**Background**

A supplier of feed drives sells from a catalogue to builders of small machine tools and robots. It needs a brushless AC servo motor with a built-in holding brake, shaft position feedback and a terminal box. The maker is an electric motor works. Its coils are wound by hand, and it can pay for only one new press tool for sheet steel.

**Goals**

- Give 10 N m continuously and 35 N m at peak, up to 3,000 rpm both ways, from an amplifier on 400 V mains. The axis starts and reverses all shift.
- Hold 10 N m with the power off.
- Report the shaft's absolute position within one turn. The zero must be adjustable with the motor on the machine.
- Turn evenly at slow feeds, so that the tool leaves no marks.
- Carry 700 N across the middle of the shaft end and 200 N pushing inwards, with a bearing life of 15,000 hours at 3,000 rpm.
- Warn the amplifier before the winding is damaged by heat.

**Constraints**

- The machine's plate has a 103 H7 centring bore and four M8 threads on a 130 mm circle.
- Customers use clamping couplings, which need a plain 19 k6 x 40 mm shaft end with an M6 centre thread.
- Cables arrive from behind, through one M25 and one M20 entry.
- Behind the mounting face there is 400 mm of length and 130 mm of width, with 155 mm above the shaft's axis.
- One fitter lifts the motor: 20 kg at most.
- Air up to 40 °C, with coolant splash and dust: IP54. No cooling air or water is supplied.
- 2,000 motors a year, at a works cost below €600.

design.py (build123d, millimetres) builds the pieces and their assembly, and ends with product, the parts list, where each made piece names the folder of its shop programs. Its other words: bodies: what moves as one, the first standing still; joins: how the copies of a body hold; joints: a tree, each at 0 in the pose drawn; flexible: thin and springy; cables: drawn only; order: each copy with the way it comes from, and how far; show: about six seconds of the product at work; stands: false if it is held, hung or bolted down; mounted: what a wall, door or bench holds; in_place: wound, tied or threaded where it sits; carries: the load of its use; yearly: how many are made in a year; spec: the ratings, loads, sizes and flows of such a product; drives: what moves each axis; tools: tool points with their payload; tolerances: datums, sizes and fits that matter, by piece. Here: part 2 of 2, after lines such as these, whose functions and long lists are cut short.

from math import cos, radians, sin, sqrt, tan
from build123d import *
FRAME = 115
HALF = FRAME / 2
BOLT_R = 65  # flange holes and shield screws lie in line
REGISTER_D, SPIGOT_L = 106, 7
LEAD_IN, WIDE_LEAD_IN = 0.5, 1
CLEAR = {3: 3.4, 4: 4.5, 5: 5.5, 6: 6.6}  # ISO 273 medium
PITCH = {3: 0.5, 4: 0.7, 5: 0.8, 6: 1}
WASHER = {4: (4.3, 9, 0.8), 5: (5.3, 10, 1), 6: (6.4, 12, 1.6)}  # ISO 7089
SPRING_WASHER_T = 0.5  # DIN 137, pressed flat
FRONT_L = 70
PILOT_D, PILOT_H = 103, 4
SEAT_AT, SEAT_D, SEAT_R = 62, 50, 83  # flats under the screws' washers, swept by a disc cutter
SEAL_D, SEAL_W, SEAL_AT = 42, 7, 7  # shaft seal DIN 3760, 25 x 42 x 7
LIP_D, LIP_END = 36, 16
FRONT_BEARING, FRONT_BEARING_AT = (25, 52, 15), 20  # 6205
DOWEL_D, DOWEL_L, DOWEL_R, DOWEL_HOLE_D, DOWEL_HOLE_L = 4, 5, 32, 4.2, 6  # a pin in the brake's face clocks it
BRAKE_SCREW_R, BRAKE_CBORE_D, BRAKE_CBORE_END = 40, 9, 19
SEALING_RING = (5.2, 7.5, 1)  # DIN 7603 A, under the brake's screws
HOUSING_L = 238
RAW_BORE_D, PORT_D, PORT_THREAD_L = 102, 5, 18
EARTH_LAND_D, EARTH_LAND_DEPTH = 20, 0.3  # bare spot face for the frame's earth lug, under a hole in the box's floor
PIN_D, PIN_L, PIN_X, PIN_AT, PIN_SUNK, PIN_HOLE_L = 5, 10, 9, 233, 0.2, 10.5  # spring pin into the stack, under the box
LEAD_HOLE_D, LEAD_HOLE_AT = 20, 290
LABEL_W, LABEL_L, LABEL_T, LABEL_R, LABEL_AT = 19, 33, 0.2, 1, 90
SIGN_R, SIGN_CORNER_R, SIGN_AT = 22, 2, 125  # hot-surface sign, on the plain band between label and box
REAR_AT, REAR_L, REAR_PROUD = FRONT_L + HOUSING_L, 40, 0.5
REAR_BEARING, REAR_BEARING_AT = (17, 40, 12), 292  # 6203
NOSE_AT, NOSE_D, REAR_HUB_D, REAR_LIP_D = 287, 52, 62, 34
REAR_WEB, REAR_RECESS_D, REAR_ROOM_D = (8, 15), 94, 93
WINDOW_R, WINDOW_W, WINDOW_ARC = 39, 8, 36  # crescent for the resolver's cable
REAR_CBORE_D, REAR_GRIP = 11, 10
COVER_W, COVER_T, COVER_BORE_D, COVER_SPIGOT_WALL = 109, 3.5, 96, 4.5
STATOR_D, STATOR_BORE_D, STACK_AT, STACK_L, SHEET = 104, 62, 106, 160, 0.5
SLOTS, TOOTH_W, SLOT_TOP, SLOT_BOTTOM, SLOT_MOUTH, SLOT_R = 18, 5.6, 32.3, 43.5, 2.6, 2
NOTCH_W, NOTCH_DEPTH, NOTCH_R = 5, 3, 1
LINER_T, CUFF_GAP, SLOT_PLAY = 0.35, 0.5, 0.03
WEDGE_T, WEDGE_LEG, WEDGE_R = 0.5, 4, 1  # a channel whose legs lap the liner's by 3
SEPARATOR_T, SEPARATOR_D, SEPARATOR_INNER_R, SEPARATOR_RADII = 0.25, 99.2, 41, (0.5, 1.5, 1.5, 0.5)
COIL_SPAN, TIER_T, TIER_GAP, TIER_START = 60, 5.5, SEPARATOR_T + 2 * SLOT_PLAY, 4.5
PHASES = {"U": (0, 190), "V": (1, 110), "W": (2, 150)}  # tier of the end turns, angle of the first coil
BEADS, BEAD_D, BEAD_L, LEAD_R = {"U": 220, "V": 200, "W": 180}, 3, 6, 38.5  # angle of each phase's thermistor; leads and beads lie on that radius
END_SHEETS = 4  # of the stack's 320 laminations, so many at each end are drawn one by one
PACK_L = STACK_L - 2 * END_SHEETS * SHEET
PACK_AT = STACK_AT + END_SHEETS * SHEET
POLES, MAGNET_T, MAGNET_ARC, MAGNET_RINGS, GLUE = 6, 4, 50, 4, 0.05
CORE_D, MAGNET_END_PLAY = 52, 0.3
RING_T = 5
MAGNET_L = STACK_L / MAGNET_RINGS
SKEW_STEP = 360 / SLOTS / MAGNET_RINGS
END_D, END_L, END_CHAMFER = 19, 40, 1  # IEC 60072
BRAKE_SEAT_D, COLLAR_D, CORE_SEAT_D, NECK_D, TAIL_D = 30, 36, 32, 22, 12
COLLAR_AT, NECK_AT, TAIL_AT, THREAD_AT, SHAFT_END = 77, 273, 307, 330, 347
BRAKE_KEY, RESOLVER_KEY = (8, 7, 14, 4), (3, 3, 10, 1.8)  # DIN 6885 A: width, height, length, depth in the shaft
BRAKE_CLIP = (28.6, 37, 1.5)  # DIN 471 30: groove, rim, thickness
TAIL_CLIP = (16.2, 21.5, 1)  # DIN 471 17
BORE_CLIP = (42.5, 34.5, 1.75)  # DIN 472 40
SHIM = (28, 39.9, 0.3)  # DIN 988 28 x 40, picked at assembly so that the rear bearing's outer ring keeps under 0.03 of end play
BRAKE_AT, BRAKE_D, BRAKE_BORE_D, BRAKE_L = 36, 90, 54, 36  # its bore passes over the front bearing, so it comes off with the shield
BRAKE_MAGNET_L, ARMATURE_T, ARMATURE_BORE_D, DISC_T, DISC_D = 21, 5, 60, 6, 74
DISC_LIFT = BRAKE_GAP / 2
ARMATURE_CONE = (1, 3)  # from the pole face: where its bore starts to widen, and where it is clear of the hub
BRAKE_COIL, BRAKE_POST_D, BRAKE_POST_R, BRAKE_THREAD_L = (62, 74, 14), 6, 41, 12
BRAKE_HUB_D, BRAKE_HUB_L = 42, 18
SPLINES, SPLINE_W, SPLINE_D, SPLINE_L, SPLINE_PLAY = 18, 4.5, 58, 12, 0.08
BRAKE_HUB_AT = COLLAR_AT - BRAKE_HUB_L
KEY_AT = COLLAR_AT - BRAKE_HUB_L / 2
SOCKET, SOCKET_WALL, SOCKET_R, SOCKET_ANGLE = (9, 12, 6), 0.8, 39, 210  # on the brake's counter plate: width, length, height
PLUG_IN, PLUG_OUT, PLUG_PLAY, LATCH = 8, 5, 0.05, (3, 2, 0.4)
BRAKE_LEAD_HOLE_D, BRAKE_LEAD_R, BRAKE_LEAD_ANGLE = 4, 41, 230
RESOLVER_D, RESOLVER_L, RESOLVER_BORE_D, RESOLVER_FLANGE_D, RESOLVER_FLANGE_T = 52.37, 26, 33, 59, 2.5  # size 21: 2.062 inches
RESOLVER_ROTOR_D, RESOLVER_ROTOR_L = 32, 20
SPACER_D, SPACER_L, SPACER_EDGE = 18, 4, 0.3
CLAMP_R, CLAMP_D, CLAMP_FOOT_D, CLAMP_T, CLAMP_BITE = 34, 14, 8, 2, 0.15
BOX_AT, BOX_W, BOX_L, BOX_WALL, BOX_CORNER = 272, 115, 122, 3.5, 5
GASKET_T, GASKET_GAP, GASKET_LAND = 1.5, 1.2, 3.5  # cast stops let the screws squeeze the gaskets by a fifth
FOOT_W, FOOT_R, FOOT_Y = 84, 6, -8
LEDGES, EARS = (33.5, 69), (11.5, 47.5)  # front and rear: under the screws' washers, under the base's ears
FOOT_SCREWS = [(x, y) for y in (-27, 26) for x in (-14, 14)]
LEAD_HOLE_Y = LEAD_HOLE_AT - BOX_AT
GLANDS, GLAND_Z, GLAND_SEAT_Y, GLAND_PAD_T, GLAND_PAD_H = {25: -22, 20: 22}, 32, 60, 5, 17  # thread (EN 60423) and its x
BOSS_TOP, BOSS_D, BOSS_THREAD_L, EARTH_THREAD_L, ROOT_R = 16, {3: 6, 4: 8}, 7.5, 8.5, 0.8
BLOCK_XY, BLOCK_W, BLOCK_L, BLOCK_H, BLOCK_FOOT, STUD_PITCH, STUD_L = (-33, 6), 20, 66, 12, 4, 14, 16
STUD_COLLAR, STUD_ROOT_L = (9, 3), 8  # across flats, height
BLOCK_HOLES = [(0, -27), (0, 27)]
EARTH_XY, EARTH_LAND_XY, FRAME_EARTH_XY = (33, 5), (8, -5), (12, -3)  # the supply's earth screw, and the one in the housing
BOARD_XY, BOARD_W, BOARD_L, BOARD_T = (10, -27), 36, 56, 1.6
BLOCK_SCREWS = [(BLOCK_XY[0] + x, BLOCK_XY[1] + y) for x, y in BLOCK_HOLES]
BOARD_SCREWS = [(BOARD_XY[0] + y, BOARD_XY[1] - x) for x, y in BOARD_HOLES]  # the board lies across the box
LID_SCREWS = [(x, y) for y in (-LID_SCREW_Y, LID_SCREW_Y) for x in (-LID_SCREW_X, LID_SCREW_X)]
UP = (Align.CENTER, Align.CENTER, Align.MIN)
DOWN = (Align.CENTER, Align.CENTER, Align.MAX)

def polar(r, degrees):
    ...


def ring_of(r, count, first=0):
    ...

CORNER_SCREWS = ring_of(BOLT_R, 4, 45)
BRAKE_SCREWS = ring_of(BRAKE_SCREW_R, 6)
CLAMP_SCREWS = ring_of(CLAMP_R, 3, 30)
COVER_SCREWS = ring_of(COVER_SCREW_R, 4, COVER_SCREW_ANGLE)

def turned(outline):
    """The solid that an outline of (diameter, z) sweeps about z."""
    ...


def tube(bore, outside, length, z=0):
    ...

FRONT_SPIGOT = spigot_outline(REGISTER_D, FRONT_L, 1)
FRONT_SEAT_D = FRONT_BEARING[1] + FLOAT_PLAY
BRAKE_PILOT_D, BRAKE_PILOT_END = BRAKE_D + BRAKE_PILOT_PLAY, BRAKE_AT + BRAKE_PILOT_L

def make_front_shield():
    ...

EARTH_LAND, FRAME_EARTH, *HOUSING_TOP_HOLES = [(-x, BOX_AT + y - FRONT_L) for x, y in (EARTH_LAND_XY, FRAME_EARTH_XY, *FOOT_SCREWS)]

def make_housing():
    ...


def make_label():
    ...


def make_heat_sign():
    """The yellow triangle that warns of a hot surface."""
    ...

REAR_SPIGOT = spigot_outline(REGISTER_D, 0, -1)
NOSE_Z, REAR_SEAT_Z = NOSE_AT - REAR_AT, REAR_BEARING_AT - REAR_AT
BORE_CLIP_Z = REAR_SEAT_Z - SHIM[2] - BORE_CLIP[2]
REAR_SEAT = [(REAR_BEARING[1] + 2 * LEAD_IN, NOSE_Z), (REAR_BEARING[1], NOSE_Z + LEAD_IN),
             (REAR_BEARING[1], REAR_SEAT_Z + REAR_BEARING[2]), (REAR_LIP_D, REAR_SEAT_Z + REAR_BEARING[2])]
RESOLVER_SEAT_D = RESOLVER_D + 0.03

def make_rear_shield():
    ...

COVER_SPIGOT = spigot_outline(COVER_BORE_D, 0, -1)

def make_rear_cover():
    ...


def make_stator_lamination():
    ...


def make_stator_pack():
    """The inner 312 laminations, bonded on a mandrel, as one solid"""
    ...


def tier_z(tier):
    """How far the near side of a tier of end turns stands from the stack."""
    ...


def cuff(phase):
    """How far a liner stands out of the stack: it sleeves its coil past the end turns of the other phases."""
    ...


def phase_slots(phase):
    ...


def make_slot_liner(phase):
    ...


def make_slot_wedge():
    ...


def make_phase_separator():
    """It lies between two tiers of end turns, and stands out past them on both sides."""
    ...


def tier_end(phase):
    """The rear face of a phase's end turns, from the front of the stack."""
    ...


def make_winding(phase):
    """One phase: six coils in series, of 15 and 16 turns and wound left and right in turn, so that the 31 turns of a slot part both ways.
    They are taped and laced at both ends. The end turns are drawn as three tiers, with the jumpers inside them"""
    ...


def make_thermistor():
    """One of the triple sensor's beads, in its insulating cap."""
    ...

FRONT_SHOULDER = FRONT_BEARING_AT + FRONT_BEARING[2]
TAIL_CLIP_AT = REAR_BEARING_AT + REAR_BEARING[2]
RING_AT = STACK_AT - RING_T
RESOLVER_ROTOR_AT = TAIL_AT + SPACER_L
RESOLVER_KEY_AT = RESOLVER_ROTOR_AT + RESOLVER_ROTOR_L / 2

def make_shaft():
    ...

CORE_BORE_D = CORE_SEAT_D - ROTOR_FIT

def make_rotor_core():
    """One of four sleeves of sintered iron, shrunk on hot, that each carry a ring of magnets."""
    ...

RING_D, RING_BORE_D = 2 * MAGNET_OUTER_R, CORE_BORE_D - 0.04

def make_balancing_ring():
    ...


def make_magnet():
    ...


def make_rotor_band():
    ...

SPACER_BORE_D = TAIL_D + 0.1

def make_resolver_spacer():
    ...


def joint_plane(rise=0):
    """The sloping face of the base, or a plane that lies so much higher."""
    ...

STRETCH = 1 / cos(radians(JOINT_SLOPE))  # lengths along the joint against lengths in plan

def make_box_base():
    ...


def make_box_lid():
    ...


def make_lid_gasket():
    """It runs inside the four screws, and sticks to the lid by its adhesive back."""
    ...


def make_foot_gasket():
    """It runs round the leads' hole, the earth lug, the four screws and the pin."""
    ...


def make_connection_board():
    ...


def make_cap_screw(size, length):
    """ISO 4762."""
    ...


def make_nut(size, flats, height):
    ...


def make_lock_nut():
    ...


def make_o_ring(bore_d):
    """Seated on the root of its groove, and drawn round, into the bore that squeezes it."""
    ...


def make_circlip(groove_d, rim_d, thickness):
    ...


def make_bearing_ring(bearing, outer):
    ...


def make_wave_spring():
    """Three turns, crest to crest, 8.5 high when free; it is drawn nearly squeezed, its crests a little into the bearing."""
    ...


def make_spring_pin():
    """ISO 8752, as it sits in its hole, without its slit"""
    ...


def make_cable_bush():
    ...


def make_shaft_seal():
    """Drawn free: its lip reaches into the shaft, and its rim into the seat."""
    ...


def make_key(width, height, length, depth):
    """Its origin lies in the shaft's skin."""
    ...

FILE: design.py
def hub_keyway(key, seat_d, length):
    width, height, _, depth = key
    return Box(width, seat_d / 2 - depth + height + 0.2, length, align=(Align.CENTER, Align.MIN, Align.MIN), mode=Mode.SUBTRACT)


DISC_Z = BRAKE_MAGNET_L + ARMATURE_T + DISC_LIFT
BRAKE_POSTS = ring_of(BRAKE_POST_R, 3, 30)


def make_brake_body():
    """Magnet, three posts and the counter plate; the springs in the magnet's face are left out"""
    plate_z = DISC_Z + DISC_T + DISC_LIFT
    with BuildPart() as part:
        add(tube(BRAKE_BORE_D, BRAKE_D, BRAKE_MAGNET_L))
        chamfer(part.edges().group_by(Axis.Z)[0], LEAD_IN)
        add(tube(*BRAKE_COIL, BRAKE_MAGNET_L - BRAKE_COIL[2]), mode=Mode.SUBTRACT)
        add(tube(ARMATURE_BORE_D, BRAKE_D, BRAKE_L - plate_z, plate_z))
        with Locations(*[(x, y, BRAKE_MAGNET_L) for x, y in BRAKE_POSTS]):
            Cylinder(BRAKE_POST_D / 2, BRAKE_L - BRAKE_MAGNET_L, align=UP)
        with Locations(*BRAKE_SCREWS):
            Cylinder(5 / 2, BRAKE_THREAD_L, align=UP, mode=Mode.SUBTRACT)
        with Locations((*polar(BRAKE_LEAD_R, BRAKE_LEAD_ANGLE), plate_z)):
            Cylinder(BRAKE_LEAD_HOLE_D / 2, BRAKE_L, align=UP, mode=Mode.SUBTRACT)
        with Locations((DOWEL_R, 0)):
            Cylinder(DOWEL_D / 2, DOWEL_L, align=DOWN)
        chamfer(part.edges().group_by(Axis.Z)[0], LEAD_IN)
    return part.part


def make_brake_coil():
    return tube(BRAKE_COIL[0], BRAKE_COIL[1], BRAKE_COIL[2] - 1, BRAKE_MAGNET_L - BRAKE_COIL[2])


def make_brake_armature():
    """It covers both poles of the magnet. Drawn pulled in, with the brake released."""
    section = [(BRAKE_BORE_D, 0), (BRAKE_D, 0), (BRAKE_D, ARMATURE_T), (ARMATURE_BORE_D, ARMATURE_T),
               (ARMATURE_BORE_D, ARMATURE_CONE[1]), (BRAKE_BORE_D, ARMATURE_CONE[0])]
    with BuildPart() as part:
        add(turned([(d, BRAKE_MAGNET_L + z) for d, z in section]))
        with Locations(*BRAKE_POSTS):
            Cylinder(BRAKE_POST_D / 2 + 0.05, BRAKE_L, align=UP, mode=Mode.SUBTRACT)
        with Locations(polar(BRAKE_LEAD_R, BRAKE_LEAD_ANGLE)):
            Cylinder(BRAKE_LEAD_HOLE_D / 2, BRAKE_L, align=UP, mode=Mode.SUBTRACT)
    return part.part


def splines(play=0):
    with BuildSketch() as outline:
        with PolarLocations(0, SPLINES // 2, 0, 180):
            Rectangle(BRAKE_D, SPLINE_W + play)
        Circle(SPLINE_D / 2 + play, mode=Mode.INTERSECT)
        Circle(BRAKE_BORE_D / 2 + play)
    return outline.sketch


def make_brake_disc():
    """It slides on the hub's splines."""
    with BuildPart() as part:
        with BuildSketch(Plane.XY.offset(DISC_Z)):
            Circle(DISC_D / 2)
            add(splines(SPLINE_PLAY), mode=Mode.SUBTRACT)
        extrude(amount=DISC_T)
    return part.part


def make_brake_hub():
    """Its splines run out in a cone, which leads the disc on."""
    bore = BRAKE_SEAT_D + 0.02
    with BuildPart() as part:
        extrude(splines(), amount=BRAKE_HUB_L)
        add(turned([(bore, 0), (BRAKE_BORE_D - 1, 0), (SPLINE_D + 1, 2), (SPLINE_D + 1, SPLINE_L), (BRAKE_HUB_D, SPLINE_L),
                    (BRAKE_HUB_D, BRAKE_HUB_L), (bore + 2 * LEAD_IN, BRAKE_HUB_L), (bore, BRAKE_HUB_L - LEAD_IN)]), mode=Mode.INTERSECT)
        hub_keyway(BRAKE_KEY, BRAKE_SEAT_D, BRAKE_HUB_L)
    return part.part


def plug_section(play=0):
    """With one corner cut off, as its key."""
    width, _, height = SOCKET
    with BuildSketch() as section:
        with Locations((0, height / 2)):
            Rectangle(width - 2 * (SOCKET_WALL + play), height - 2 * (SOCKET_WALL + play))
        chamfer(section.vertices().group_by(Axis.Y)[0].sort_by(Axis.X)[0], 1.2)
    return section.sketch


def make_brake_socket():
    """Its mouth is at y = 0 and looks to -y; the plug's latch catches in the window."""
    with BuildPart() as part:
        Box(*SOCKET, align=(Align.CENTER, Align.MIN, Align.MIN))
        with BuildSketch(Plane.XZ):
            add(plug_section())
        extrude(amount=-PLUG_IN, mode=Mode.SUBTRACT)
        with Locations((0, PLUG_IN / 2, SOCKET[2])):
            Box(LATCH[0] + 2 * PLUG_PLAY, LATCH[1] + 2 * PLUG_PLAY, SOCKET_WALL, align=DOWN, mode=Mode.SUBTRACT)
    return part.part


def make_brake_plug():
    width, length, height = LATCH
    top = SOCKET[2] - SOCKET_WALL - PLUG_PLAY
    with BuildPart() as part:
        with BuildSketch(Plane.XZ.offset(PLUG_OUT)):
            add(plug_section(PLUG_PLAY))
        extrude(amount=-PLUG_OUT - PLUG_IN)
        with BuildSketch(Plane.YZ):
            Polygon(((PLUG_IN - length) / 2, top), ((PLUG_IN + length) / 2, top), ((PLUG_IN - length) / 2, top + PLUG_PLAY + height), align=None)
        extrude(amount=width / 2, both=True)
    return part.part


def make_resolver_stator():
    with BuildPart() as part:
        add(tube(RESOLVER_BORE_D, RESOLVER_D, RESOLVER_L))
        add(tube(RESOLVER_D, RESOLVER_FLANGE_D, RESOLVER_FLANGE_T, REAR_WEB[1]))
    return part.part


def make_resolver_rotor():
    with BuildPart() as part:
        add(tube(TAIL_D + 0.02, RESOLVER_ROTOR_D, RESOLVER_ROTOR_L))
        chamfer(part.edges().filter_by(GeomType.CIRCLE), SPACER_EDGE)
        hub_keyway(RESOLVER_KEY, TAIL_D, RESOLVER_ROTOR_L)
    return part.part


def make_servo_clamp():
    """Its foot is a little shorter than the resolver's flange is thick, so that the rim bites."""
    foot = RESOLVER_FLANGE_T - CLAMP_BITE
    return turned([(CLEAR[3], -foot), (CLAMP_FOOT_D, -foot), (CLAMP_FOOT_D, 0), (CLAMP_D, 0), (CLAMP_D, CLAMP_T), (CLEAR[3], CLAMP_T)])


STUDS = [(0, k * STUD_PITCH) for k in (-1, 0, 1)]
LUG_SHEET, NUT_H = 0.8, 3.2  # the winding's lug lies on the stud's collar and the supply's on the lower nut, each under a washer, a spring washer and a nut


def make_terminal_block():
    with BuildPart() as part:
        Box(BLOCK_W, BLOCK_L, BLOCK_FOOT, align=UP)
        Box(BLOCK_W, 3 * STUD_PITCH + 2, BLOCK_H, align=UP)
        with Locations(*[(0, (k - 1.5) * STUD_PITCH) for k in range(4)]):
            Box(BLOCK_W, 2, BLOCK_H + STUD_L, align=UP)
        with Locations(*[(x, y, BLOCK_H) for x, y in STUDS]):
            Cylinder(4 / 2, STUD_ROOT_L, align=DOWN, mode=Mode.SUBTRACT)
        with Locations(*[(x, y, BLOCK_FOOT) for x, y in BLOCK_HOLES]):
            Hole(CLEAR[4] / 2, BLOCK_FOOT)
    return part.part


def make_terminal_stud():
    """Brass, moulded into the block. The nuts clamp against its collar, so that no plastic lies in the joint."""
    flats, height = STUD_COLLAR
    with BuildPart() as part:
        with BuildSketch():
            RegularPolygon(flats / 2, 6, major_radius=False)
        extrude(amount=height)
        Cylinder(4 / 2, STUD_L, align=UP)
        Cylinder(4 / 2, STUD_ROOT_L, align=DOWN)
    return part.part


LUG_REACH, ANGLED_LUG = 16, (8, 11)  # the angled lug's barrel stands so far out, and so high


def make_ring_lug():
    with BuildPart() as part:
        with BuildSketch():
            Circle(4)
            Rectangle(LUG_REACH, 4, align=(Align.MIN, Align.CENTER))
            Circle(WASHER[4][0] / 2, mode=Mode.SUBTRACT)
        extrude(amount=LUG_SHEET)
        with BuildSketch(Plane.YZ.offset(LUG_REACH)):
            with Locations((0, 2.2)):
                Circle(2.1)
        extrude(amount=-7)
    return part.part


def make_angled_lug():
    out, high = ANGLED_LUG
    with BuildPart() as part:
        with BuildSketch():
            Circle(4)
            Rectangle(out - 1.5, 4, align=(Align.MIN, Align.CENTER))
            Circle(WASHER[4][0] / 2, mode=Mode.SUBTRACT)
        extrude(amount=LUG_SHEET)
        with Locations((out - 1.5, 0)):
            Box(LUG_SHEET, 4, high - 4, align=(Align.MAX, Align.CENTER, Align.MIN))
        with Locations((out, 0, high)):
            Cylinder(2.1, 7, align=DOWN)
    return part.part


GLAND_THREAD_L = 7


def make_gland(size):
    """With the blanking insert in which it is delivered."""
    flats = size + 3
    with BuildPart() as part:
        Cylinder(size / 2, GLAND_THREAD_L, align=DOWN)
        Cylinder(size / 2, 22, align=UP)
        fillet(part.edges().group_by(Axis.Z)[-1], 3)
        for z, height in ((0, 4), (8, 9)):
            with BuildSketch(Plane.XY.offset(z)):
                RegularPolygon(flats / 2, 6, major_radius=False)
            extrude(amount=height)
        with Locations((0, 0, -GLAND_THREAD_L)):
            Cylinder(size / 2 - 3, GLAND_THREAD_L + 12, align=UP, mode=Mode.SUBTRACT)
        with Locations((0, 0, 22)):
            Hole(size / 2 - 4, 1.5)
    return part.part


# Places in the product: the shaft points to -y, and the motor lies on its side.

MOTOR = Location(Plane((0, 0, HALF + REAR_PROUD), (-1, 0, 0), (0, 1, 0)))
BOX = Location((0, BOX_AT, FRAME + REAR_PROUD + GASKET_GAP))


def on_axis(station, xy=(0, 0), turn=0):
    return MOTOR * Location((*xy, station), (0, 0, turn))


def facing_front(station, xy):
    return MOTOR * Location((*xy, station), (180, 0, 0))


def in_box(xy, z, turn=0):
    return BOX * Location((*xy, z), (0, 0, turn))


STUD_PLACES = [(BLOCK_XY[0] + x, BLOCK_XY[1] + y) for x, y in STUDS]
LUG_Z = BOSS_TOP + BLOCK_H + STUD_COLLAR[1]
CLAMPED = [LUG_Z + LUG_SHEET + k * (WASHER[4][2] + SPRING_WASHER_T + NUT_H) for k in (0, 1)]  # under each of a stud's two washers
EARTH_Z, FRAME_EARTH_Z = BOSS_TOP + LUG_SHEET + WASHER[4][2], LUG_SHEET - GASKET_GAP - EARTH_LAND_DEPTH  # under the top washer of each earth screw
EARTH_SCREWS = [(EARTH_XY, EARTH_Z), (FRAME_EARTH_XY, FRAME_EARTH_Z)]
CLAMP_AT = REAR_AT + REAR_WEB[1] + RESOLVER_FLANGE_T
SOCKET_PLACE = on_axis(BRAKE_AT + BRAKE_L, polar(SOCKET_R, SOCKET_ANGLE), SOCKET_ANGLE) * Location((0, -SOCKET[1] / 2, 0))
# Between U and V, then between V and W; the second pair is turned back by one slot
SEPARATORS = [(at, -tier * 360 / SLOTS) for tier in (0, 1)
              for at in (STACK_AT - tier_z(tier + 1) + SLOT_PLAY, STACK_AT + STACK_L + tier_z(tier) + TIER_T + SLOT_PLAY)]
# North and south alternate round each ring: (row, angle) of the magnets of each kind
NORTH, SOUTH = ([(row, row * SKEW_STEP + pole * 360 / POLES) for row in range(MAGNET_RINGS) for pole in range(first, POLES, 2)] for first in (0, 1))

if __name__ == "__main__":
    stator_lamination, rotor_core, magnet = make_stator_lamination(), make_rotor_core(), make_magnet()
    liner, wedge, separator, bead = {phase: make_slot_liner(phase) for phase in PHASES}, make_slot_wedge(), make_phase_separator(), make_thermistor()
    balancing_ring, clamp, stud = make_balancing_ring(), make_servo_clamp(), make_terminal_stud()
    m6, m5, m4, m4_short, m3 = make_cap_screw(6, 25), make_cap_screw(5, 25), make_cap_screw(4, 10), make_cap_screw(4, 8), make_cap_screw(3, 8)
    clamp_screw, o_ring, lug, m4_nut = make_cap_screw(3, 10), make_o_ring(REGISTER_D), make_ring_lug(), make_nut(4, 7, NUT_H)
    washer, sealing_ring = {size: tube(*sizes) for size, sizes in WASHER.items()}, tube(*SEALING_RING)
    spring_washer = {size: tube(*WASHER[size][:2], SPRING_WASHER_T) for size in (4, 5)}
    assembly = Compound(children=[
        on_axis(FRONT_L) * make_housing(),  # Housing-1
        on_axis(0) * make_front_shield(),  # Front shield-1
        on_axis(REAR_AT) * make_rear_shield(),  # Rear shield-1
        on_axis(REAR_AT + REAR_L) * make_rear_cover(),  # Rear cover-1
        Location((0, LABEL_AT, FRAME + REAR_PROUD)) * make_label(),  # Label-1
        Location((0, SIGN_AT, FRAME + REAR_PROUD)) * make_heat_sign(),  # Heat sign-1
        *[on_axis(at) * o_ring for at in (FRONT_L + SPIGOT_L / 2, REAR_AT - SPIGOT_L / 2)],  # Shield O-ring
        on_axis(REAR_AT + REAR_L - SPIGOT_L / 2) * make_o_ring(COVER_BORE_D),  # Cover O-ring-1
        *[facing_front(SEAT_AT, xy) * washer[6] for xy in CORNER_SCREWS],  # Shield washer
        *[facing_front(SEAT_AT - WASHER[6][2], xy) * m6 for xy in CORNER_SCREWS],  # Front shield screw
        *[on_axis(REAR_AT + REAR_GRIP, xy) * m6 for xy in CORNER_SCREWS],  # Rear shield screw
        *[on_axis(REAR_AT + REAR_L + COVER_T, xy) * m4 for xy in COVER_SCREWS],  # Cover screw
        on_axis(PACK_AT) * make_stator_pack(),  # Stator pack-1
        MOTOR * Location((PIN_X, HALF - PIN_SUNK, PIN_AT), (-90, 0, 0)) * make_spring_pin(),  # Stator pin-1
        *[on_axis(at) * stator_lamination for k in range(END_SHEETS) for at in (PACK_AT - (k + 1) * SHEET, PACK_AT + PACK_L + k * SHEET)],  # Stator lamination
        *[on_axis(STACK_AT - cuff("U"), turn=angle) * liner["U"] for angle in phase_slots("U")],  # Slot liner U
        *[on_axis(STACK_AT - cuff("V"), turn=angle) * liner["V"] for angle in phase_slots("V")],  # Slot liner V
        *[on_axis(STACK_AT - cuff("W"), turn=angle) * liner["W"] for angle in phase_slots("W")],  # Slot liner W
        *[on_axis(STACK_AT - cuff("U"), turn=k * 360 / SLOTS) * wedge for k in range(SLOTS)],  # Slot wedge
        *[on_axis(at, turn=turn) * separator for at, turn in SEPARATORS],  # Phase separator
        on_axis(STACK_AT) * make_winding("U"),  # Stator winding U-1
        on_axis(STACK_AT) * make_winding("V"),  # Stator winding V-1
        on_axis(STACK_AT) * make_winding("W"),  # Stator winding W-1
        *[on_axis(STACK_AT + tier_end(phase), polar(LEAD_R, angle)) * bead for phase, angle in BEADS.items()],  # Thermistor
        on_axis(0) * make_shaft(),  # Shaft-1
        *[on_axis(STACK_AT + row * MAGNET_L, turn=row * SKEW_STEP) * rotor_core for row in range(MAGNET_RINGS)],  # Rotor core
        *[on_axis(at) * balancing_ring for at in (RING_AT, STACK_AT + STACK_L)],  # Balancing ring
        *[on_axis(STACK_AT + row * MAGNET_L + MAGNET_END_PLAY / 2, turn=angle) * magnet for row, angle in NORTH],  # Rotor magnet north
        *[on_axis(STACK_AT + row * MAGNET_L + MAGNET_END_PLAY / 2, turn=angle) * magnet for row, angle in SOUTH],  # Rotor magnet south
        on_axis(STACK_AT - RING_T / 2) * make_rotor_band(),  # Rotor band-1
        on_axis(SEAL_AT) * make_shaft_seal(),  # Shaft seal-1
        on_axis(LIP_END) * make_wave_spring(),  # Wave spring-1
        on_axis(FRONT_BEARING_AT) * make_bearing_ring(FRONT_BEARING, False),  # Front bearing inner-1
        on_axis(FRONT_BEARING_AT) * make_bearing_ring(FRONT_BEARING, True),  # Front bearing outer-1
        on_axis(REAR_BEARING_AT) * make_bearing_ring(REAR_BEARING, False),  # Rear bearing inner-1
        on_axis(REAR_BEARING_AT) * make_bearing_ring(REAR_BEARING, True),  # Rear bearing outer-1
        on_axis(REAR_BEARING_AT - SHIM[2]) * tube(*SHIM),  # Bearing shim-1
        on_axis(REAR_AT + BORE_CLIP_Z) * make_circlip(*BORE_CLIP),  # Bore circlip-1
        on_axis(TAIL_CLIP_AT) * make_circlip(*TAIL_CLIP),  # Tail circlip-1
        on_axis(BRAKE_HUB_AT - BRAKE_CLIP[2]) * make_circlip(*BRAKE_CLIP),  # Brake circlip-1
        on_axis(KEY_AT, (0, BRAKE_SEAT_D / 2)) * make_key(*BRAKE_KEY),  # Brake key-1
        on_axis(BRAKE_HUB_AT) * make_brake_hub(),  # Brake hub-1
        on_axis(BRAKE_AT) * make_brake_body(),  # Brake body-1
        on_axis(BRAKE_AT) * make_brake_coil(),  # Brake coil-1
        on_axis(BRAKE_AT) * make_brake_armature(),  # Brake armature-1
        on_axis(BRAKE_AT) * make_brake_disc(),  # Brake disc-1
        SOCKET_PLACE * make_brake_socket(),  # Brake socket-1
        SOCKET_PLACE * make_brake_plug(),  # Brake plug-1
        *[facing_front(BRAKE_CBORE_END, xy) * sealing_ring for xy in BRAKE_SCREWS],  # Sealing ring
        *[facing_front(BRAKE_CBORE_END - SEALING_RING[2], xy) * m5 for xy in BRAKE_SCREWS],  # Brake screw
        on_axis(TAIL_AT) * make_resolver_spacer(),  # Resolver spacer-1
        on_axis(RESOLVER_KEY_AT, (0, TAIL_D / 2)) * make_key(*RESOLVER_KEY),  # Resolver key-1
        on_axis(RESOLVER_ROTOR_AT) * make_resolver_rotor(),  # Resolver rotor-1
        on_axis(RESOLVER_ROTOR_AT + RESOLVER_ROTOR_L) * make_lock_nut(),  # Resolver nut-1
        on_axis(REAR_AT) * make_resolver_stator(),  # Resolver stator-1
        *[on_axis(CLAMP_AT, xy) * clamp for xy in CLAMP_SCREWS],  # Resolver clamp
        *[on_axis(CLAMP_AT + CLAMP_T, xy) * clamp_screw for xy in CLAMP_SCREWS],  # Clamp screw
        in_box((0, FOOT_Y), -(GASKET_T + GASKET_GAP) / 2) * make_foot_gasket(),  # Foot gasket-1
        BOX * make_box_base(),  # Box base-1
        *[in_box(xy, BOX_WALL) * m4 for xy in FOOT_SCREWS],  # Base screw
        in_box((0, LEAD_HOLE_Y), BOX_WALL) * make_cable_bush(),  # Cable bush-1
        in_box(BLOCK_XY, BOSS_TOP) * make_terminal_block(),  # Terminal block-1
        *[in_box(xy, BOSS_TOP + BLOCK_FOOT) * m4 for xy in BLOCK_SCREWS],  # Block screw
        *[in_box(xy, BOSS_TOP + BLOCK_H) * stud for xy in STUD_PLACES],  # Terminal stud
        *[in_box(xy, LUG_Z) * lug for xy in STUD_PLACES],  # Ring lug
        *[in_box(xy, z) * washer[4] for z in CLAMPED for xy in STUD_PLACES],  # Terminal washer
        *[in_box(xy, z + WASHER[4][2]) * spring_washer[4] for z in CLAMPED for xy in STUD_PLACES],  # Terminal spring washer
        *[in_box(xy, z + WASHER[4][2] + SPRING_WASHER_T) * m4_nut for z in CLAMPED for xy in STUD_PLACES],  # Terminal nut
        in_box(EARTH_XY, BOSS_TOP, 180) * lug,  # Earth lug-1
        in_box(FRAME_EARTH_XY, FRAME_EARTH_Z - LUG_SHEET, 180) * make_angled_lug(),  # Frame earth lug-1
        *[in_box(xy, z) * washer[4] for xy, z in (*EARTH_SCREWS, (EARTH_XY, BOSS_TOP + LUG_SHEET))],  # Earth washer
        *[in_box(xy, z + WASHER[4][2]) * spring_washer[4] for xy, z in EARTH_SCREWS],  # Earth spring washer
        in_box(EARTH_XY, EARTH_Z + WASHER[4][2] + SPRING_WASHER_T) * m4,  # Earth screw-1
        in_box(FRAME_EARTH_XY, FRAME_EARTH_Z + WASHER[4][2] + SPRING_WASHER_T) * m4_short,  # Frame earth screw-1
        in_box(BOARD_XY, BOSS_TOP, -90) * make_connection_board(),  # Connection board-1
        *[in_box(xy, BOSS_TOP + BOARD_T) * m3 for xy in BOARD_SCREWS],  # Board screw
        BOX * Location((GLANDS[25], GLAND_SEAT_Y, GLAND_Z), (-90, 0, 0)) * make_gland(25),  # Power gland-1
        BOX * Location((GLANDS[20], GLAND_SEAT_Y, GLAND_Z), (-90, 0, 0)) * make_gland(20),  # Signal gland-1
        BOX * Location(joint_plane((GASKET_GAP - GASKET_T) * STRETCH)) * make_lid_gasket(),  # Lid gasket-1
        BOX * make_box_lid(),  # Box lid-1
        *[in_box((x, y), LEDGES[y > 0]) * spring_washer[5] for x, y in LID_SCREWS],  # Lid washer
        *[in_box((x, y), LEDGES[y > 0] + SPRING_WASHER_T) * m5 for x, y in LID_SCREWS],  # Lid screw
    ])


def copies(piece, count):
    return [f"{piece}-{k + 1}" for k in range(count)]


def made(name, material, finish, **more):
    return {name: {"folder": name.lower().replace(" ", "_"), "material": material, "finish": finish, **more}}


def thread(d, start, end, male=False, pitch=None):
    return {"male": male, "d": d, "pitch": pitch or PITCH[d], "from": list(start), "to": list(end)}


def fit(d, z, size, **more):
    return {"at": [d / 2, 0, z], "size": size, **more}


def plane(x, z, place):
    return {"at": [x, 0, z], "place": place}


def put(names, way, travel):
    return {"put": [names] if isinstance(names, str) else names, "from": list(way), "travel": travel}


def in_motor(r, angle, station):
    x, z = polar(r, angle)
    return [-x, station, HALF + REAR_PROUD + z]


def over_box(x, y, z):
    return [x, BOX_AT + y, BOX.position.Z + z]


def lead(d, colour, *points):
    return {"d": d, "finish": f"{colour} plastic", "through": [["frame", point, list(way)] for point, way in points]}


def rising(x, y):
    """Up through the hole in the housing, the gasket and the base."""
    return [(over_box(x, LEAD_HOLE_Y + y, z), ABOVE) for z in (-9, 6)]


def phase_lead(colour, start, x, y, stud):
    barrel = over_box(stud[0] + LUG_REACH, stud[1], LUG_Z + 2.2)
    return lead(2.5, colour, *start, *rising(x, y), (barrel, LEFT))


def to_plug(plug, pin, top=52):
    """Over the terminal strip and down into a plug on the board."""
    x, y = BOARD_XY[0] + PLUGS[plug] + pin, BOARD_XY[1] - PLUG_X
    return [(over_box(x / 2, (y + LEAD_HOLE_Y) / 2, top), (x / (LEAD_HOLE_Y - y), -1, 0)), (over_box(x, y, BOSS_TOP + BOARD_T + 12), BELOW),
            (over_box(x, y, BOSS_TOP + BOARD_T), BELOW)]


def at_socket(x, y):
    return list((SOCKET_PLACE * Location((x, y, SOCKET[2] / 2))).position)


def brake_lead(colour, side):
    """It is laid in the stack's notch before the housing is shrunk on. Its front end lies in a loop, which lets the shield stand 40 off for plugging."""
    over_turns, in_notch, stack_end, apart = SEPARATOR_D / 2 + 1.2, STATOR_D / 2 - NOTCH_DEPTH + 1.2, STACK_AT + STACK_L, 1.1 * side
    loop = [(in_motor(44 - apart, angle, station), round_the_end(angle, -1)) for angle, station in ((165, 75), (140, 75), (120, 77))]
    turn = (in_motor(46.5 - apart / 2, 101, 79.5 + apart), Vector(round_the_end(101, -1)) + Vector(0, 0.4, 0.4))
    straight = [([apart, *in_motor(r, 90, station)[1:]], REAR) for r, station in ((over_turns, STACK_AT - 18), (over_turns, STACK_AT - 9), (in_notch, STACK_AT - 3),
                                                                                  (in_notch, stack_end), (over_turns, stack_end + 9), (over_turns, LEAD_HOLE_AT - 8))]
    return lead(2, colour, (at_socket(-apart, -PLUG_OUT), round_the_end(SOCKET_ANGLE, -1)), *loop, turn, *straight,
                (over_box(apart, LEAD_HOLE_Y, 1), ABOVE), (over_box(apart, LEAD_HOLE_Y, 25), ABOVE), *to_plug("brake", 2 * side))


def brake_coil_lead(colour, side):
    """The brake's own, from its magnet to its socket."""
    through = [(in_motor(BRAKE_LEAD_R + 0.7 * side, BRAKE_LEAD_ANGLE, BRAKE_AT + z), REAR) for z in (BRAKE_MAGNET_L, BRAKE_L - 2)]
    return lead(1.2, colour, *through, (at_socket(1.5 * side + 1, SOCKET[1]), round_the_end(SOCKET_ANGLE, -1)))


def behind(r, angle, way, back=8):
    """A point of a lead that runs round behind the end turns."""
    return in_motor(r, angle, WINDING_END + back), round_the_end(angle, way)

def out_of(phase, angle, r=LEAD_R):
    """From a coil's rear face, back past the tiers above it."""
    stations = sorted({STACK_AT + tier_end(phase), WINDING_END})
    return [(in_motor(r, angle, station), REAR) for station in stations]


def into(phase, angle, r=LEAD_R):
    return [(point, FRONT) for point, _ in out_of(phase, angle, r)[::-1]]


def star_lead(phase, angle, way):
    return lead(2, "yellow", *out_of(phase, angle), behind(LEAD_R - 2, (angle + STAR_ANGLE) / 2, way, 11), *into("W", STAR_ANGLE))


def thermistor_lead(phase, via, x, y, pin):
    return lead(1.6, "white", *out_of(phase, BEADS[phase], LEAD_R + 0.8), *[behind(r, angle, -1, back) for r, angle, back in via],
                *rising(x, y), *to_plug("thermistor", pin))


def thermistor_link(start, end, side):
    return lead(1.6, "white", *out_of(start, BEADS[start], LEAD_R - 0.8), behind(LEAD_R - 1, (BEADS[start] + BEADS[end]) / 2, -1, 6),
                *into(end, BEADS[end], LEAD_R + 0.8 * side))


def round_the_end(angle, way=1):
    """The direction along the end turns at that angle."""
    x, z = polar(way, angle + 90)
    return -x, 0, z


FRONT, REAR, ABOVE, BELOW, LEFT, RIGHT = (0, -1, 0), (0, 1, 0), (0, 0, 1), (0, 0, -1), (-1, 0, 0), (1, 0, 0)
PLUG_X, PLUGS = 9, {"resolver": 11, "thermistor": -3.5, "brake": -14}  # on the board
STAR_ANGLE = 120  # the start of phase W
WINDING_END = STACK_AT + tier_end("W")
PAINT = "#12303c paint"
BRAKE = "spring-applied holding brake 12 N m, 24 V 18 W, bore 54, with socket"
BLOCK = "motor terminal block, 3 brass studs M4 with collars, 690 V 25 A"
RESOLVER = "brushless resolver size 21, 2 poles, 7 V 10 kHz"
INSULATION = "polyester film faced with aramid paper, class F"
WIRES = {"U": "2 x 0.75", "V": "2 x 0.75", "W": "0.75 + 0.8"}  # two in hand; W has the longest turns, and one thicker wire evens its resistance
STATOR_SHEETS, CORES = copies("Stator lamination", 2 * END_SHEETS), copies("Rotor core", MAGNET_RINGS)
LINERS, WEDGES = [name for phase in PHASES for name in copies(f"Slot liner {phase}", POLES)], copies("Slot wedge", SLOTS)
MAGNETS = dict(zip(copies("Rotor magnet north", len(NORTH)) + copies("Rotor magnet south", len(SOUTH)), NORTH + SOUTH))
BRAKE_PARTS = ["Brake body-1", "Brake coil-1", "Brake armature-1", "Brake disc-1", "Brake socket-1"]
SHAFT_MIDDLE = in_motor(0, 0, -END_L / 2)

product = {
    "name": "Brushless AC servo motor with holding brake and resolver",
    "yearly": 2000,
    "pieces": {
        **made("Front shield", "aluminium A356", PAINT),
        **made("Housing", "aluminium 6063-T6", PAINT, threads=[
            *[thread(6, (x, y, z), (x, y, z + way * PORT_THREAD_L)) for x, y in CORNER_SCREWS for z, way in ((0, 1), (HOUSING_L, -1))],
            *[thread(4, (x, HALF, z), (x, HALF - 8, z)) for x, z in (FRAME_EARTH, *HOUSING_TOP_HOLES)]]),  # the earth land and its thread are masked
        **made("Rear shield", "aluminium A356", PAINT),
        **made("Rear cover", "aluminium A380", PAINT),
        **made("Box base", "aluminium A380", PAINT),  # the earth boss and the stops on the ears are masked
        **made("Box lid", "aluminium A380", PAINT),  # its seats on those stops are masked too, so that the screws earth it metal on metal
        **made("Foot gasket", "rubber FKM", "black rubber"),
        **made("Lid gasket", "rubber NBR", "black rubber"),
        **made("Label", "PET", "#a8323a plastic"),
        **made("Heat sign", "PET", "yellow plastic"),
        **made("Shaft", "steel C45", "steel"),
        **made("Stator lamination", "electrical steel M400-50A", "steel"),
        **made("Rotor core", "sintered steel", "steel"),
        # The slots' and end turns' insulation is bought as sheet, then cut and folded
        **{f"Slot liner {phase}": {"bought": f"{INSULATION}, {LINER_T} thick, for slot liners of phase {phase}", "finish": "#ece6d0 plastic", "grams": grams}
           for phase, grams in (("U", 2.1), ("V", 2.2), ("W", 2.3))},
        "Slot wedge": {"bought": f"{INSULATION}, {WEDGE_T} thick, for slot wedges", "finish": "#d9cfa8 plastic", "grams": 1.2},
        "Phase separator": {"bought": f"{INSULATION}, {SEPARATOR_T} thick, for phase separators", "finish": "#ece6d0 plastic", "grams": 0.7},
        **made("Balancing ring", "aluminium 6061-T6", "aluminium"),
        **made("Resolver spacer", "free-cutting steel 11SMnPb30", "blackened steel"),
        **made("Connection board", "FR4", "green plastic"),
        "Stator pack": {"bought": "bonded stator lamination pack 104.2 x 62 x 156, 18 slots, M400-50A", "material": "electrical steel M400-50A", "finish": "steel", "grams": 4650},
        # Only the wire and the tape are bought: coils and band are wound in place and drawn as solids
        **{f"Stator winding {phase}": {"bought": f"enamelled copper wire {wire}, grade 2, class F, 93 turns in 6 coils, phase {phase}", "material": "copper",
                                       "finish": "copper", "grams": 370} for phase, wire in WIRES.items()},
        "Thermistor": {"bought": "PTC thermistor 145 C, one bead of a triple sensor DIN 44082", "finish": "blue plastic", "grams": 0.2},
        **{f"Rotor magnet {pole}": {"bought": f"samarium-cobalt magnet segment R30 x 4 x 40, Sm2Co17 grade 30H, magnetised radially, {pole} pole outward",
                                     "finish": "nickel", "grams": 32} for pole in ("north", "south")},
        "Rotor band": {"bought": "glass banding tape with epoxy", "finish": "#c9b56a plastic", "grams": 18},
        # Both bearings have C3 clearance, FKM seals and polyurea grease for 150 C
        "Front bearing inner": {"bought": "BEARING 6205"},
        "Front bearing outer": {"bought": "BEARING 6205"},
        "Rear bearing inner": {"bought": "BEARING 6203"},
        "Rear bearing outer": {"bought": "BEARING 6203"},
        "Wave spring": {"bought": "crest-to-crest wave spring 51 x 43, free height 8.5, 115 N at 4", "material": "spring steel", "finish": "blackened steel", "grams": 8,
                        "flexible": True},
        "Shaft seal": {"bought": "shaft seal DIN 3760 A 25 x 42 x 7", "material": "rubber FKM", "finish": "black rubber", "grams": 10},
        "Shield O-ring": {"bought": "ORING 103x2", "material": "rubber FKM"},
        "Cover O-ring": {"bought": "ORING 93x2", "material": "rubber FKM"},
        "Sealing ring": {"bought": "sealing ring DIN 7603 A 5 x 7.5 x 1", "material": "aluminium 1050-H14", "finish": "aluminium", "grams": 0.1},
        "Stator pin": {"bought": "spring pin ISO 8752 5 x 10", "material": "spring steel", "finish": "blackened steel", "grams": 1},
        "Cable bush": {"bought": "cable bush with collar 20 x 17 x 10", "material": "silicone", "finish": "black rubber", "grams": 2},
        "Bearing shim": {"bought": "shim ring DIN 988 28 x 40 x 0.3", "material": "spring steel", "finish": "steel", "grams": 1.5},
        "Bore circlip": {"bought": "circlip DIN 472 40 x 1.75", "material": "spring steel", "finish": "blackened steel", "flexible": True},
        "Tail circlip": {"bought": "circlip DIN 471 17 x 1", "material": "spring steel", "finish": "blackened steel", "flexible": True},
        "Brake circlip": {"bought": "circlip DIN 471 30 x 1.5", "material": "spring steel", "finish": "blackened steel", "flexible": True},
        "Brake key": {"bought": "parallel key DIN 6885 A 8 x 7 x 14", "material": "steel C45", "finish": "steel"},
        "Resolver key": {"bought": "parallel key DIN 6885 A 3 x 3 x 10", "material": "steel C45", "finish": "steel"},
        "Brake hub": {"bought": "splined hub 58 x 18, bore 30 H7 with keyway", "material": "steel C45", "finish": "blackened steel", "grams": 190},
        "Brake body": {"bought": BRAKE, "finish": "zinc steel", "grams": 640, "threads": [thread(5, (x, y, 0), (x, y, BRAKE_THREAD_L)) for x, y in BRAKE_SCREWS]},
        "Brake coil": {"bought": BRAKE, "finish": "copper", "grams": 100},
        "Brake armature": {"bought": BRAKE, "finish": "steel", "grams": 135},
        "Brake disc": {"bought": BRAKE, "finish": "dark grey plastic", "grams": 25},
        "Brake socket": {"bought": BRAKE, "material": "PA6", "finish": "white plastic", "grams": 1},
        "Brake plug": {"bought": "keyed plug with latch, 2 poles, 250 V 5 A, 150 C", "material": "PA6", "finish": "white plastic", "grams": 1},
        "Resolver stator": {"bought": RESOLVER, "finish": "aluminium", "grams": 190},
        "Resolver rotor": {"bought": RESOLVER, "finish": "steel", "grams": 90},
        "Resolver nut": {"bought": "ISO10511 M12x1"},
        "Resolver clamp": {"bought": "servo mount clamp 14 x 2.5 for M3", "material": "stainless steel 303", "finish": "steel", "grams": 3},
        "Terminal block": {"bought": BLOCK, "material": "bakelite", "finish": "#3a2a22 plastic", "grams": 30},
        "Terminal stud": {"bought": BLOCK, "material": "brass C360", "finish": "brass", "grams": 4, "threads": [thread(4, (0, 0, STUD_L), (0, 0, STUD_COLLAR[1]), True)]},
        "Ring lug": {"bought": "crimp ring terminal M4, 1.5 mm2", "material": "copper", "finish": "tin", "grams": 1},
        "Earth lug": {"bought": "crimp ring terminal M4, 2.5 mm2", "material": "copper", "finish": "tin", "grams": 1},
        "Frame earth lug": {"bought": "crimp ring terminal M4, angled, 2.5 mm2", "material": "copper", "finish": "tin", "grams": 1},
        "Terminal nut": {"bought": "ISO4032 M4", "material": "brass C360", "finish": "brass"},
        "Terminal washer": {"bought": "ISO7089 M4", "material": "brass C260", "finish": "brass"},
        "Terminal spring washer": {"bought": "DIN137 M4"},
        **{name: {"bought": f"cable gland M{size} x 1.5, IP68, with seal and blanking insert", "material": "brass C360", "finish": "nickel", "grams": 2 * size,
                  "threads": [thread(size, (0, 0, 0), (0, 0, -GLAND_THREAD_L), True, 1.5)]} for name, size in (("Power gland", 25), ("Signal gland", 20))},
        # The screws of shields, brake, cover, clamps, base, block and board go in with medium thread lock, the earth and lid screws dry
        **{name: {"bought": f"ISO4762 {size}", "finish": finish} for name, size, finish in (
            ("Front shield screw", "M6x25", "blackened steel"), ("Rear shield screw", "M6x25", "blackened steel"),
            ("Brake screw", "M5x25", "blackened steel"), ("Lid screw", "M5x25", "zinc steel"), ("Cover screw", "M4x10", "zinc steel"),
            ("Base screw", "M4x10", "zinc steel"), ("Block screw", "M4x10", "zinc steel"), ("Earth screw", "M4x10", "zinc steel"),
            ("Frame earth screw", "M4x8", "zinc steel"), ("Clamp screw", "M3x10", "zinc steel"), ("Board screw", "M3x8", "zinc steel"))},
        "Shield washer": {"bought": "ISO7089 M6", "finish": "blackened steel"},
        "Lid washer": {"bought": "DIN137 M5"},
        "Earth spring washer": {"bought": "DIN137 M4"},
        "Earth washer": {"bought": "ISO7089 M4"},
    },
    "bodies": {
        "frame": ["Housing-1"],
        "rotor": ["Shaft-1", *CORES, *MAGNETS, *copies("Balancing ring", 2), "Rotor band-1", "Front bearing inner-1", "Rear bearing inner-1",
                  "Tail circlip-1", "Brake circlip-1", "Brake key-1", "Brake hub-1", "Brake disc-1", "Resolver spacer-1", "Resolver key-1",
                  "Resolver rotor-1", "Resolver nut-1"],
    },
    "joins": [
        *[[name, "Housing-1", "press"] for name in ("Stator pack-1", *STATOR_SHEETS)],
        ["Stator pin-1", "Housing-1", "press"],
        ["Cable bush-1", "Box base-1", "press"],
        *[[sheet, under, "glue"] for sheet, under in zip(STATOR_SHEETS, ["Stator pack-1", "Stator pack-1", *STATOR_SHEETS])],
        *[[ring, "Shaft-1", "press"] for ring in (*CORES, *copies("Balancing ring", 2), "Front bearing inner-1", "Rear bearing inner-1")],
        *[[name, CORES[row], "glue"] for name, (row, _) in MAGNETS.items()],
        ["Rotor band-1", "Rotor magnet north-1", "glue"],  # its resin bonds it to every magnet and to both rings
        *[[name, "Stator pack-1", "glue"] for name in (*LINERS, *WEDGES)],
        *[[f"Stator winding {phase}-1", f"Slot liner {phase}-1", "glue"] for phase in PHASES],
        *[[name, "Stator winding V-1", "glue"] for name in copies("Phase separator", len(SEPARATORS))],
        *[[f"Thermistor-{k + 1}", f"Stator winding {phase}-1", "glue"] for k, phase in enumerate(BEADS)],
        ["Brake plug-1", "Brake socket-1", "snap"],
        ["Lid gasket-1", "Box lid-1", "glue"],
        ["Shaft seal-1", "Front shield-1", "press"],
        ["Label-1", "Housing-1", "glue"],
        ["Heat sign-1", "Housing-1", "glue"],
    ],
    "joints": [{"name": "shaft", "type": "hinge", "on": "frame", "moves": "rotor", "at": in_motor(0, 0, 0), "axis": FRONT}],
    # 93 turns a phase give 1.65 N m an ampere: 10 N m at 6 A and 35 N m at 22 A, up to 3000 rpm. The ratings are estimates.
    "drives": [{"joint": "shaft", "by": ["Stator pack-1", "Rotor band-1"], "rated": 10, "peak": 35, "speed": 3000 * 6, "brake": True}],
    "tools": [{"on": "Shaft-1", "at": SHAFT_MIDDLE, "payload_kg": 70}],
    # Supplies, all from the amplifier in the cabinet, which also holds the stop circuit:
    # motor: 3 x 400 V PWM, 6 A lasting and 22 A peak; M25 gland, studs U V W, sleeved 1.5 mm2 leads, star point in the end turns
    # earth: the supply's core goes between the earth screw's two washers; a 2.5 mm2 lead runs from there to a bare land on the housing
    # brake: 24 V 0.75 A from the amplifier's brake output; M20 gland, terminals 9 and 10, suppressor, plug, two cores of 0.25 mm2, plug on the brake
    # thermistors: 2.5 V from the amplifier's trip input; terminals 7 and 8, plug, three beads in series, one in each phase
    # resolver: 7 V 10 kHz, 50 mA; terminals 1 to 6, plug, a screened cable of three twisted pairs
    # The low-voltage lines are doubly insulated from the 400 V: PTFE cores, each in a 4 kV glass sleeve (brake, thermistors) or in a 600 V PTFE jacket (resolver).
    # The phases' lines enter at 100, 20 and 60 degrees, 120 electrical degrees apart; U V W turns the shaft clockwise, seen from its end.
    # The leads' lacing to the end turns and the housings of the board's three plugs are left out
    "cables": [
        phase_lead("black", [(in_motor(LEAD_R, 100, at), REAR) for at in (STACK_AT + tier_end("U"), WINDING_END - 3)], 4.5, 2.5, STUD_PLACES[0]),
        phase_lead("brown", [*out_of("V", 20), behind(40, 45, 1)], -3.5, 4, STUD_PLACES[1]),
        phase_lead("grey", [(in_motor(LEAD_R, 60, WINDING_END), Vector(round_the_end(60)) + Vector(REAR))], -6.5, 1, STUD_PLACES[2]),
        star_lead("U", 160, -1), star_lead("V", 80, 1),
        lead(3, "green", (over_box(FRAME_EARTH_XY[0] - ANGLED_LUG[0], FRAME_EARTH_XY[1], FRAME_EARTH_Z - LUG_SHEET + ANGLED_LUG[1]), ABOVE),
             (over_box(EARTH_XY[0] - LUG_REACH, EARTH_XY[1], BOSS_TOP + 2.2), RIGHT)),
        brake_lead("red", 1), brake_lead("blue", -1), brake_coil_lead("red", 1), brake_coil_lead("blue", -1),
        thermistor_lead("U", [(42, 200, 9), (42, 165, 9), (42, 130, 8)], 2.5, 7, -1.25), thermistor_link("U", "V", 1), thermistor_link("V", "W", -1),
        thermistor_lead("W", [(42, 160, 6), (42, 130, 5)], 5, 5.3, 1.25),
        lead(3, "orange", (in_motor(RESOLVER_D / 2, 90, REAR_AT + RESOLVER_L - 2), ABOVE), (in_motor(WINDOW_R, 90, REAR_AT + REAR_WEB[1] - 3), FRONT),
             (in_motor(WINDOW_R, 90, REAR_AT - 1), FRONT), *rising(-1, 6), (over_box(-1, LEAD_HOLE_Y + 6, 36), ABOVE), *to_plug("resolver", 0, 62)),
    ],
    "order": [
        {"group": "stator", "steps": [
            {"put": ["Stator pack-1"]},
            *[put(sheet, REAR if k % 2 else FRONT, 5) for k, sheet in enumerate(STATOR_SHEETS)],
            put(LINERS, REAR, 190),
            {"put": ["Stator winding U-1"], "in_place": "wound"},
            put("Phase separator-1", FRONT, 15),
            put("Phase separator-2", REAR, 15),
            {"put": ["Stator winding V-1"], "in_place": "wound"},
            put("Phase separator-3", FRONT, 15),
            put("Phase separator-4", REAR, 15),
            {"put": ["Stator winding W-1"], "in_place": "wound"},
            put(WEDGES, REAR, 200),
            put(copies("Thermistor", 3), REAR, 25)]},
        {"group": "rotor", "steps": [
            {"put": ["Shaft-1"]},
            put("Balancing ring-1", REAR, 250),
            *[put(core, REAR, 245) for core in CORES],
            put("Balancing ring-2", REAR, 85),
            *[put(name, Vector(in_motor(1, angle, 0)) - Vector(in_motor(0, 0, 0)), 10) for name, (_, angle) in MAGNETS.items()],
            {"put": ["Rotor band-1"], "in_place": "wound"},
            put("Brake key-1", ABOVE, 10),
            put("Brake hub-1", FRONT, 120),
            put("Brake circlip-1", FRONT, 100),
            put(["Front bearing inner-1", "Front bearing outer-1"], FRONT, 80)]},
        {"group": "rear end", "steps": [
            {"put": ["Rear shield-1"]},
            put(["Rear bearing inner-1", "Rear bearing outer-1"], FRONT, 25),
            put("Bearing shim-1", FRONT, 15),
            put("Bore circlip-1", FRONT, 15),
            put("Shield O-ring-2", FRONT, 25),
            put("@rotor", FRONT, 65),
            put("Tail circlip-1", REAR, 50),
            put("Resolver spacer-1", REAR, 45),
            {"put": ["Resolver key-1"], "path": [[0, 0, 5], [0, 40, 0]]},
            put(["Resolver stator-1", "Resolver rotor-1"], REAR, 45),  # its cable goes through the crescent here, in the open
            put("Resolver nut-1", REAR, 30),
            put(copies("Resolver clamp", 3), REAR, 35),
            put(copies("Clamp screw", 3), REAR, 40)]},
        {"group": "front end", "steps": [
            {"put": ["Front shield-1"]},
            put("Wave spring-1", REAR, 70),
            put(BRAKE_PARTS, REAR, 50),
            put(copies("Sealing ring", 6), FRONT, 30),
            put(copies("Brake screw", 6), FRONT, 55),
            put("Shield O-ring-1", REAR, 15),
            # The plug hangs on the stator's leads, and goes in when the shield is on the mandrel, 40 short of its place
            {"put": ["Brake plug-1"], "path": [list(Vector(round_the_end(SOCKET_ANGLE, -1)) * (PLUG_IN + 1)), [0, 15, 0]]}]},
        {"put": ["Housing-1"]},
        put("@stator", REAR, 240),
        put("Stator pin-1", ABOVE, 15),
        # A mandrel in the shaft's centre thread leads the rotor through the bore, against the magnets' pull, and holds it until the front shield,
        # which slides over the mandrel, has taken the bearing. The resolver's cable goes up the lead hole before the rear joint closes.
        put("@rear end", REAR, 360),
        put(copies("Rear shield screw", 4), REAR, 60),
        put("@front end", FRONT, 125),
        *[{"put": [f"{piece}-{k + 1}"], "path": [[0, -back, 0], [-x / 2, 0, y / 2]]}
          for piece, back in (("Shield washer", 5), ("Front shield screw", 28)) for k, (x, y) in enumerate(CORNER_SCREWS)],
        put("Shaft seal-1", FRONT, 60),
        {"group": "cover", "steps": [{"put": ["Rear cover-1"]}, put("Cover O-ring-1", FRONT, 15)]},
        put("@cover", REAR, 15),
        put(copies("Cover screw", 4), REAR, 15),
        put("Foot gasket-1", ABOVE, 10),
        put("Box base-1", ABOVE, 10),
        put(copies("Base screw", 4), ABOVE, 70),
        put("Cable bush-1", ABOVE, 70),
        put(["Terminal block-1", *copies("Terminal stud", 3)], ABOVE, 55),
        put(["Earth lug-1", "Frame earth lug-1"], ABOVE, 70),
        put("Earth washer-3", ABOVE, 55),
        put(copies("Earth washer", 2), ABOVE, 70),
        put(copies("Earth spring washer", 2), ABOVE, 70),
        put(["Earth screw-1", "Frame earth screw-1"], ABOVE, 75),
        put("Connection board-1", ABOVE, 55),
        put([*copies("Block screw", 2), *copies("Board screw", 4)], ABOVE, 60),
        put(copies("Ring lug", 3), ABOVE, 40),
        *[put(copies(piece, 6)[first:first + 3], ABOVE, 40) for first in (0, 3) for piece in ("Terminal washer", "Terminal spring washer", "Terminal nut")],
        put(["Power gland-1", "Signal gland-1"], REAR, 15),
        {"group": "lid", "steps": [{"put": ["Box lid-1"]}, put("Lid gasket-1", BELOW, 30)]},
        put("@lid", ABOVE, 60),
        put(copies("Lid washer", 4), ABOVE, 50),
        put(copies("Lid screw", 4), ABOVE, 75),
        put(["Label-1", "Heat sign-1"], ABOVE, 10),
    ],
    "show": [{"move": {"shaft": 720}, "seconds": 2}, {"move": {"shaft": 180}, "seconds": 1.5}, {"move": {"shaft": 270}, "seconds": 0.8},
             {"move": {"shaft": 1440}, "seconds": 2, "steady": True}],
    # The faces that set the wave spring's room add up to 0.35 either way.
    "tolerances": {
        "Front shield": {"general": "ISO 2768-mK", "datums": [[HALF - 2, 0, 0], [PILOT_D / 2, 0, -PILOT_H / 2]], "features": [
            fit(PILOT_D, -PILOT_H / 2, "js6"), fit(SEAL_D, SEAL_AT, "H8"), fit(FRONT_SEAT_D, FRONT_BEARING_AT + 5, "H7", position=0.04, ra=0.8),
            fit(FRONT_SPIGOT[0][0], FRONT_L + 1, "js7", position=0.04), fit(BRAKE_PILOT_D, BRAKE_AT + 2, "H8", position=0.05),
            plane(FRONT_SEAT_D / 2 - 3, LIP_END, 0.05), plane(HALF - 2, FRONT_L, 0.05)]},
        "Housing": {"general": "ISO 2768-mK", "datums": [[HALF - 2, 0, HOUSING_L], [REGISTER_D / 2, 0, HOUSING_L - SPIGOT_L / 2]], "features": [
            fit(REGISTER_D, HOUSING_L - SPIGOT_L / 2, "H7"), fit(STATOR_D, HOUSING_L / 2, "H7", position=0.04), fit(REGISTER_D, SPIGOT_L / 2, "H7", position=0.05),
            plane(HALF - 2, 0, 0.1)]},
        "Rear shield": {"general": "ISO 2768-mK", "datums": [[HALF - 2, 0, 0], [REAR_SPIGOT[0][0] / 2, 0, -1]], "features": [
            fit(REAR_SPIGOT[0][0], -1, "js7"), fit(REAR_BEARING[1], REAR_SEAT_Z + 5, "H7", position=0.03, ra=0.8), fit(RESOLVER_SEAT_D, REAR_WEB[0], "H7", position=0.04),
            fit(COVER_BORE_D, REAR_L - SPIGOT_L / 2, "H8"), plane(REAR_LIP_D / 2 + 1, REAR_SEAT[-1][1], 0.05), plane(CLAMP_R, REAR_WEB[1], 0.1)]},
        "Rear cover": {"general": "ISO 2768-mK", "datums": [[COVER_W / 2 - 2, 0, 0], [COVER_SPIGOT[0][0] / 2, 0, -1]], "features": [fit(COVER_SPIGOT[0][0], -1, "h8")]},
        "Rotor core": {"general": "ISO 2768-mK", "datums": [[CORE_D / 2 - 1, 0, 0], [CORE_BORE_D / 2, 0, MAGNET_L / 2]], "features": [fit(CORE_BORE_D, MAGNET_L / 2, "H6")]},
        "Balancing ring": {"general": "ISO 2768-mK", "datums": [[RING_D / 2 - 2, 0, 0], [RING_BORE_D / 2, 0, RING_T / 2]], "features": [fit(RING_BORE_D, RING_T / 2, "H7")]},
        "Resolver spacer": {"general": "ISO 2768-mK", "datums": [[SPACER_D / 2 - 1, 0, 0], [SPACER_BORE_D / 2, 0, SPACER_L / 2]], "features": [
            fit(SPACER_BORE_D, SPACER_L / 2, "H9"), plane(SPACER_D / 2 - 1, SPACER_L, 0.05)]},
        "Shaft": {"general": "ISO 2768-mK", "datums": [[NECK_D / 2 - 1, 0, REAR_BEARING_AT], [FRONT_BEARING[0] / 2, 0, FRONT_BEARING_AT + 5]], "features": [
            fit(END_D, -END_L / 2, [0, 0.015], position=0.02, ra=0.8),  # k6, which starts at +0.002
            fit(FRONT_BEARING[0], FRONT_BEARING_AT + 5, [0, 0.011], ra=0.4),  # k5, which starts at +0.002
            fit(REAR_BEARING[0], REAR_BEARING_AT + 5, [0, 0.009], position=0.02, ra=0.4),  # k5, which starts at +0.001
            fit(CORE_SEAT_D, STACK_AT + STACK_L / 2, "js6", position=0.02), fit(BRAKE_SEAT_D, KEY_AT, "js6", position=0.02),
            fit(TAIL_D, RESOLVER_KEY_AT, "js6", position=0.02, ra=0.8),
            plane(BRAKE_SEAT_D / 2 - 1, FRONT_SHOULDER, 0.1), plane(TAIL_D / 2 + 1, TAIL_AT, 0.05)]},
    },
    "carries": [{"on": ["Shaft-1"], "newtons": 700}],
    "stands": False,
    "mounted": ["Front shield-1"],
    "spec": {
        "grams": 16500,
        "volts": 400, "watts": 3400, "ip": 54, "rpm": 3000,
        "mates": [["Front shield-1", f"PCD {2 * BOLT_R}"]],
        "loads": [{"on": "Shaft-1", "newtons": 700, "way": BELOW, "at": SHAFT_MIDDLE}, {"on": "Shaft-1", "newtons": 200, "way": REAR, "at": SHAFT_MIDDLE},
                  {"joint": "shaft", "newton_metres": 35}],
    },
}
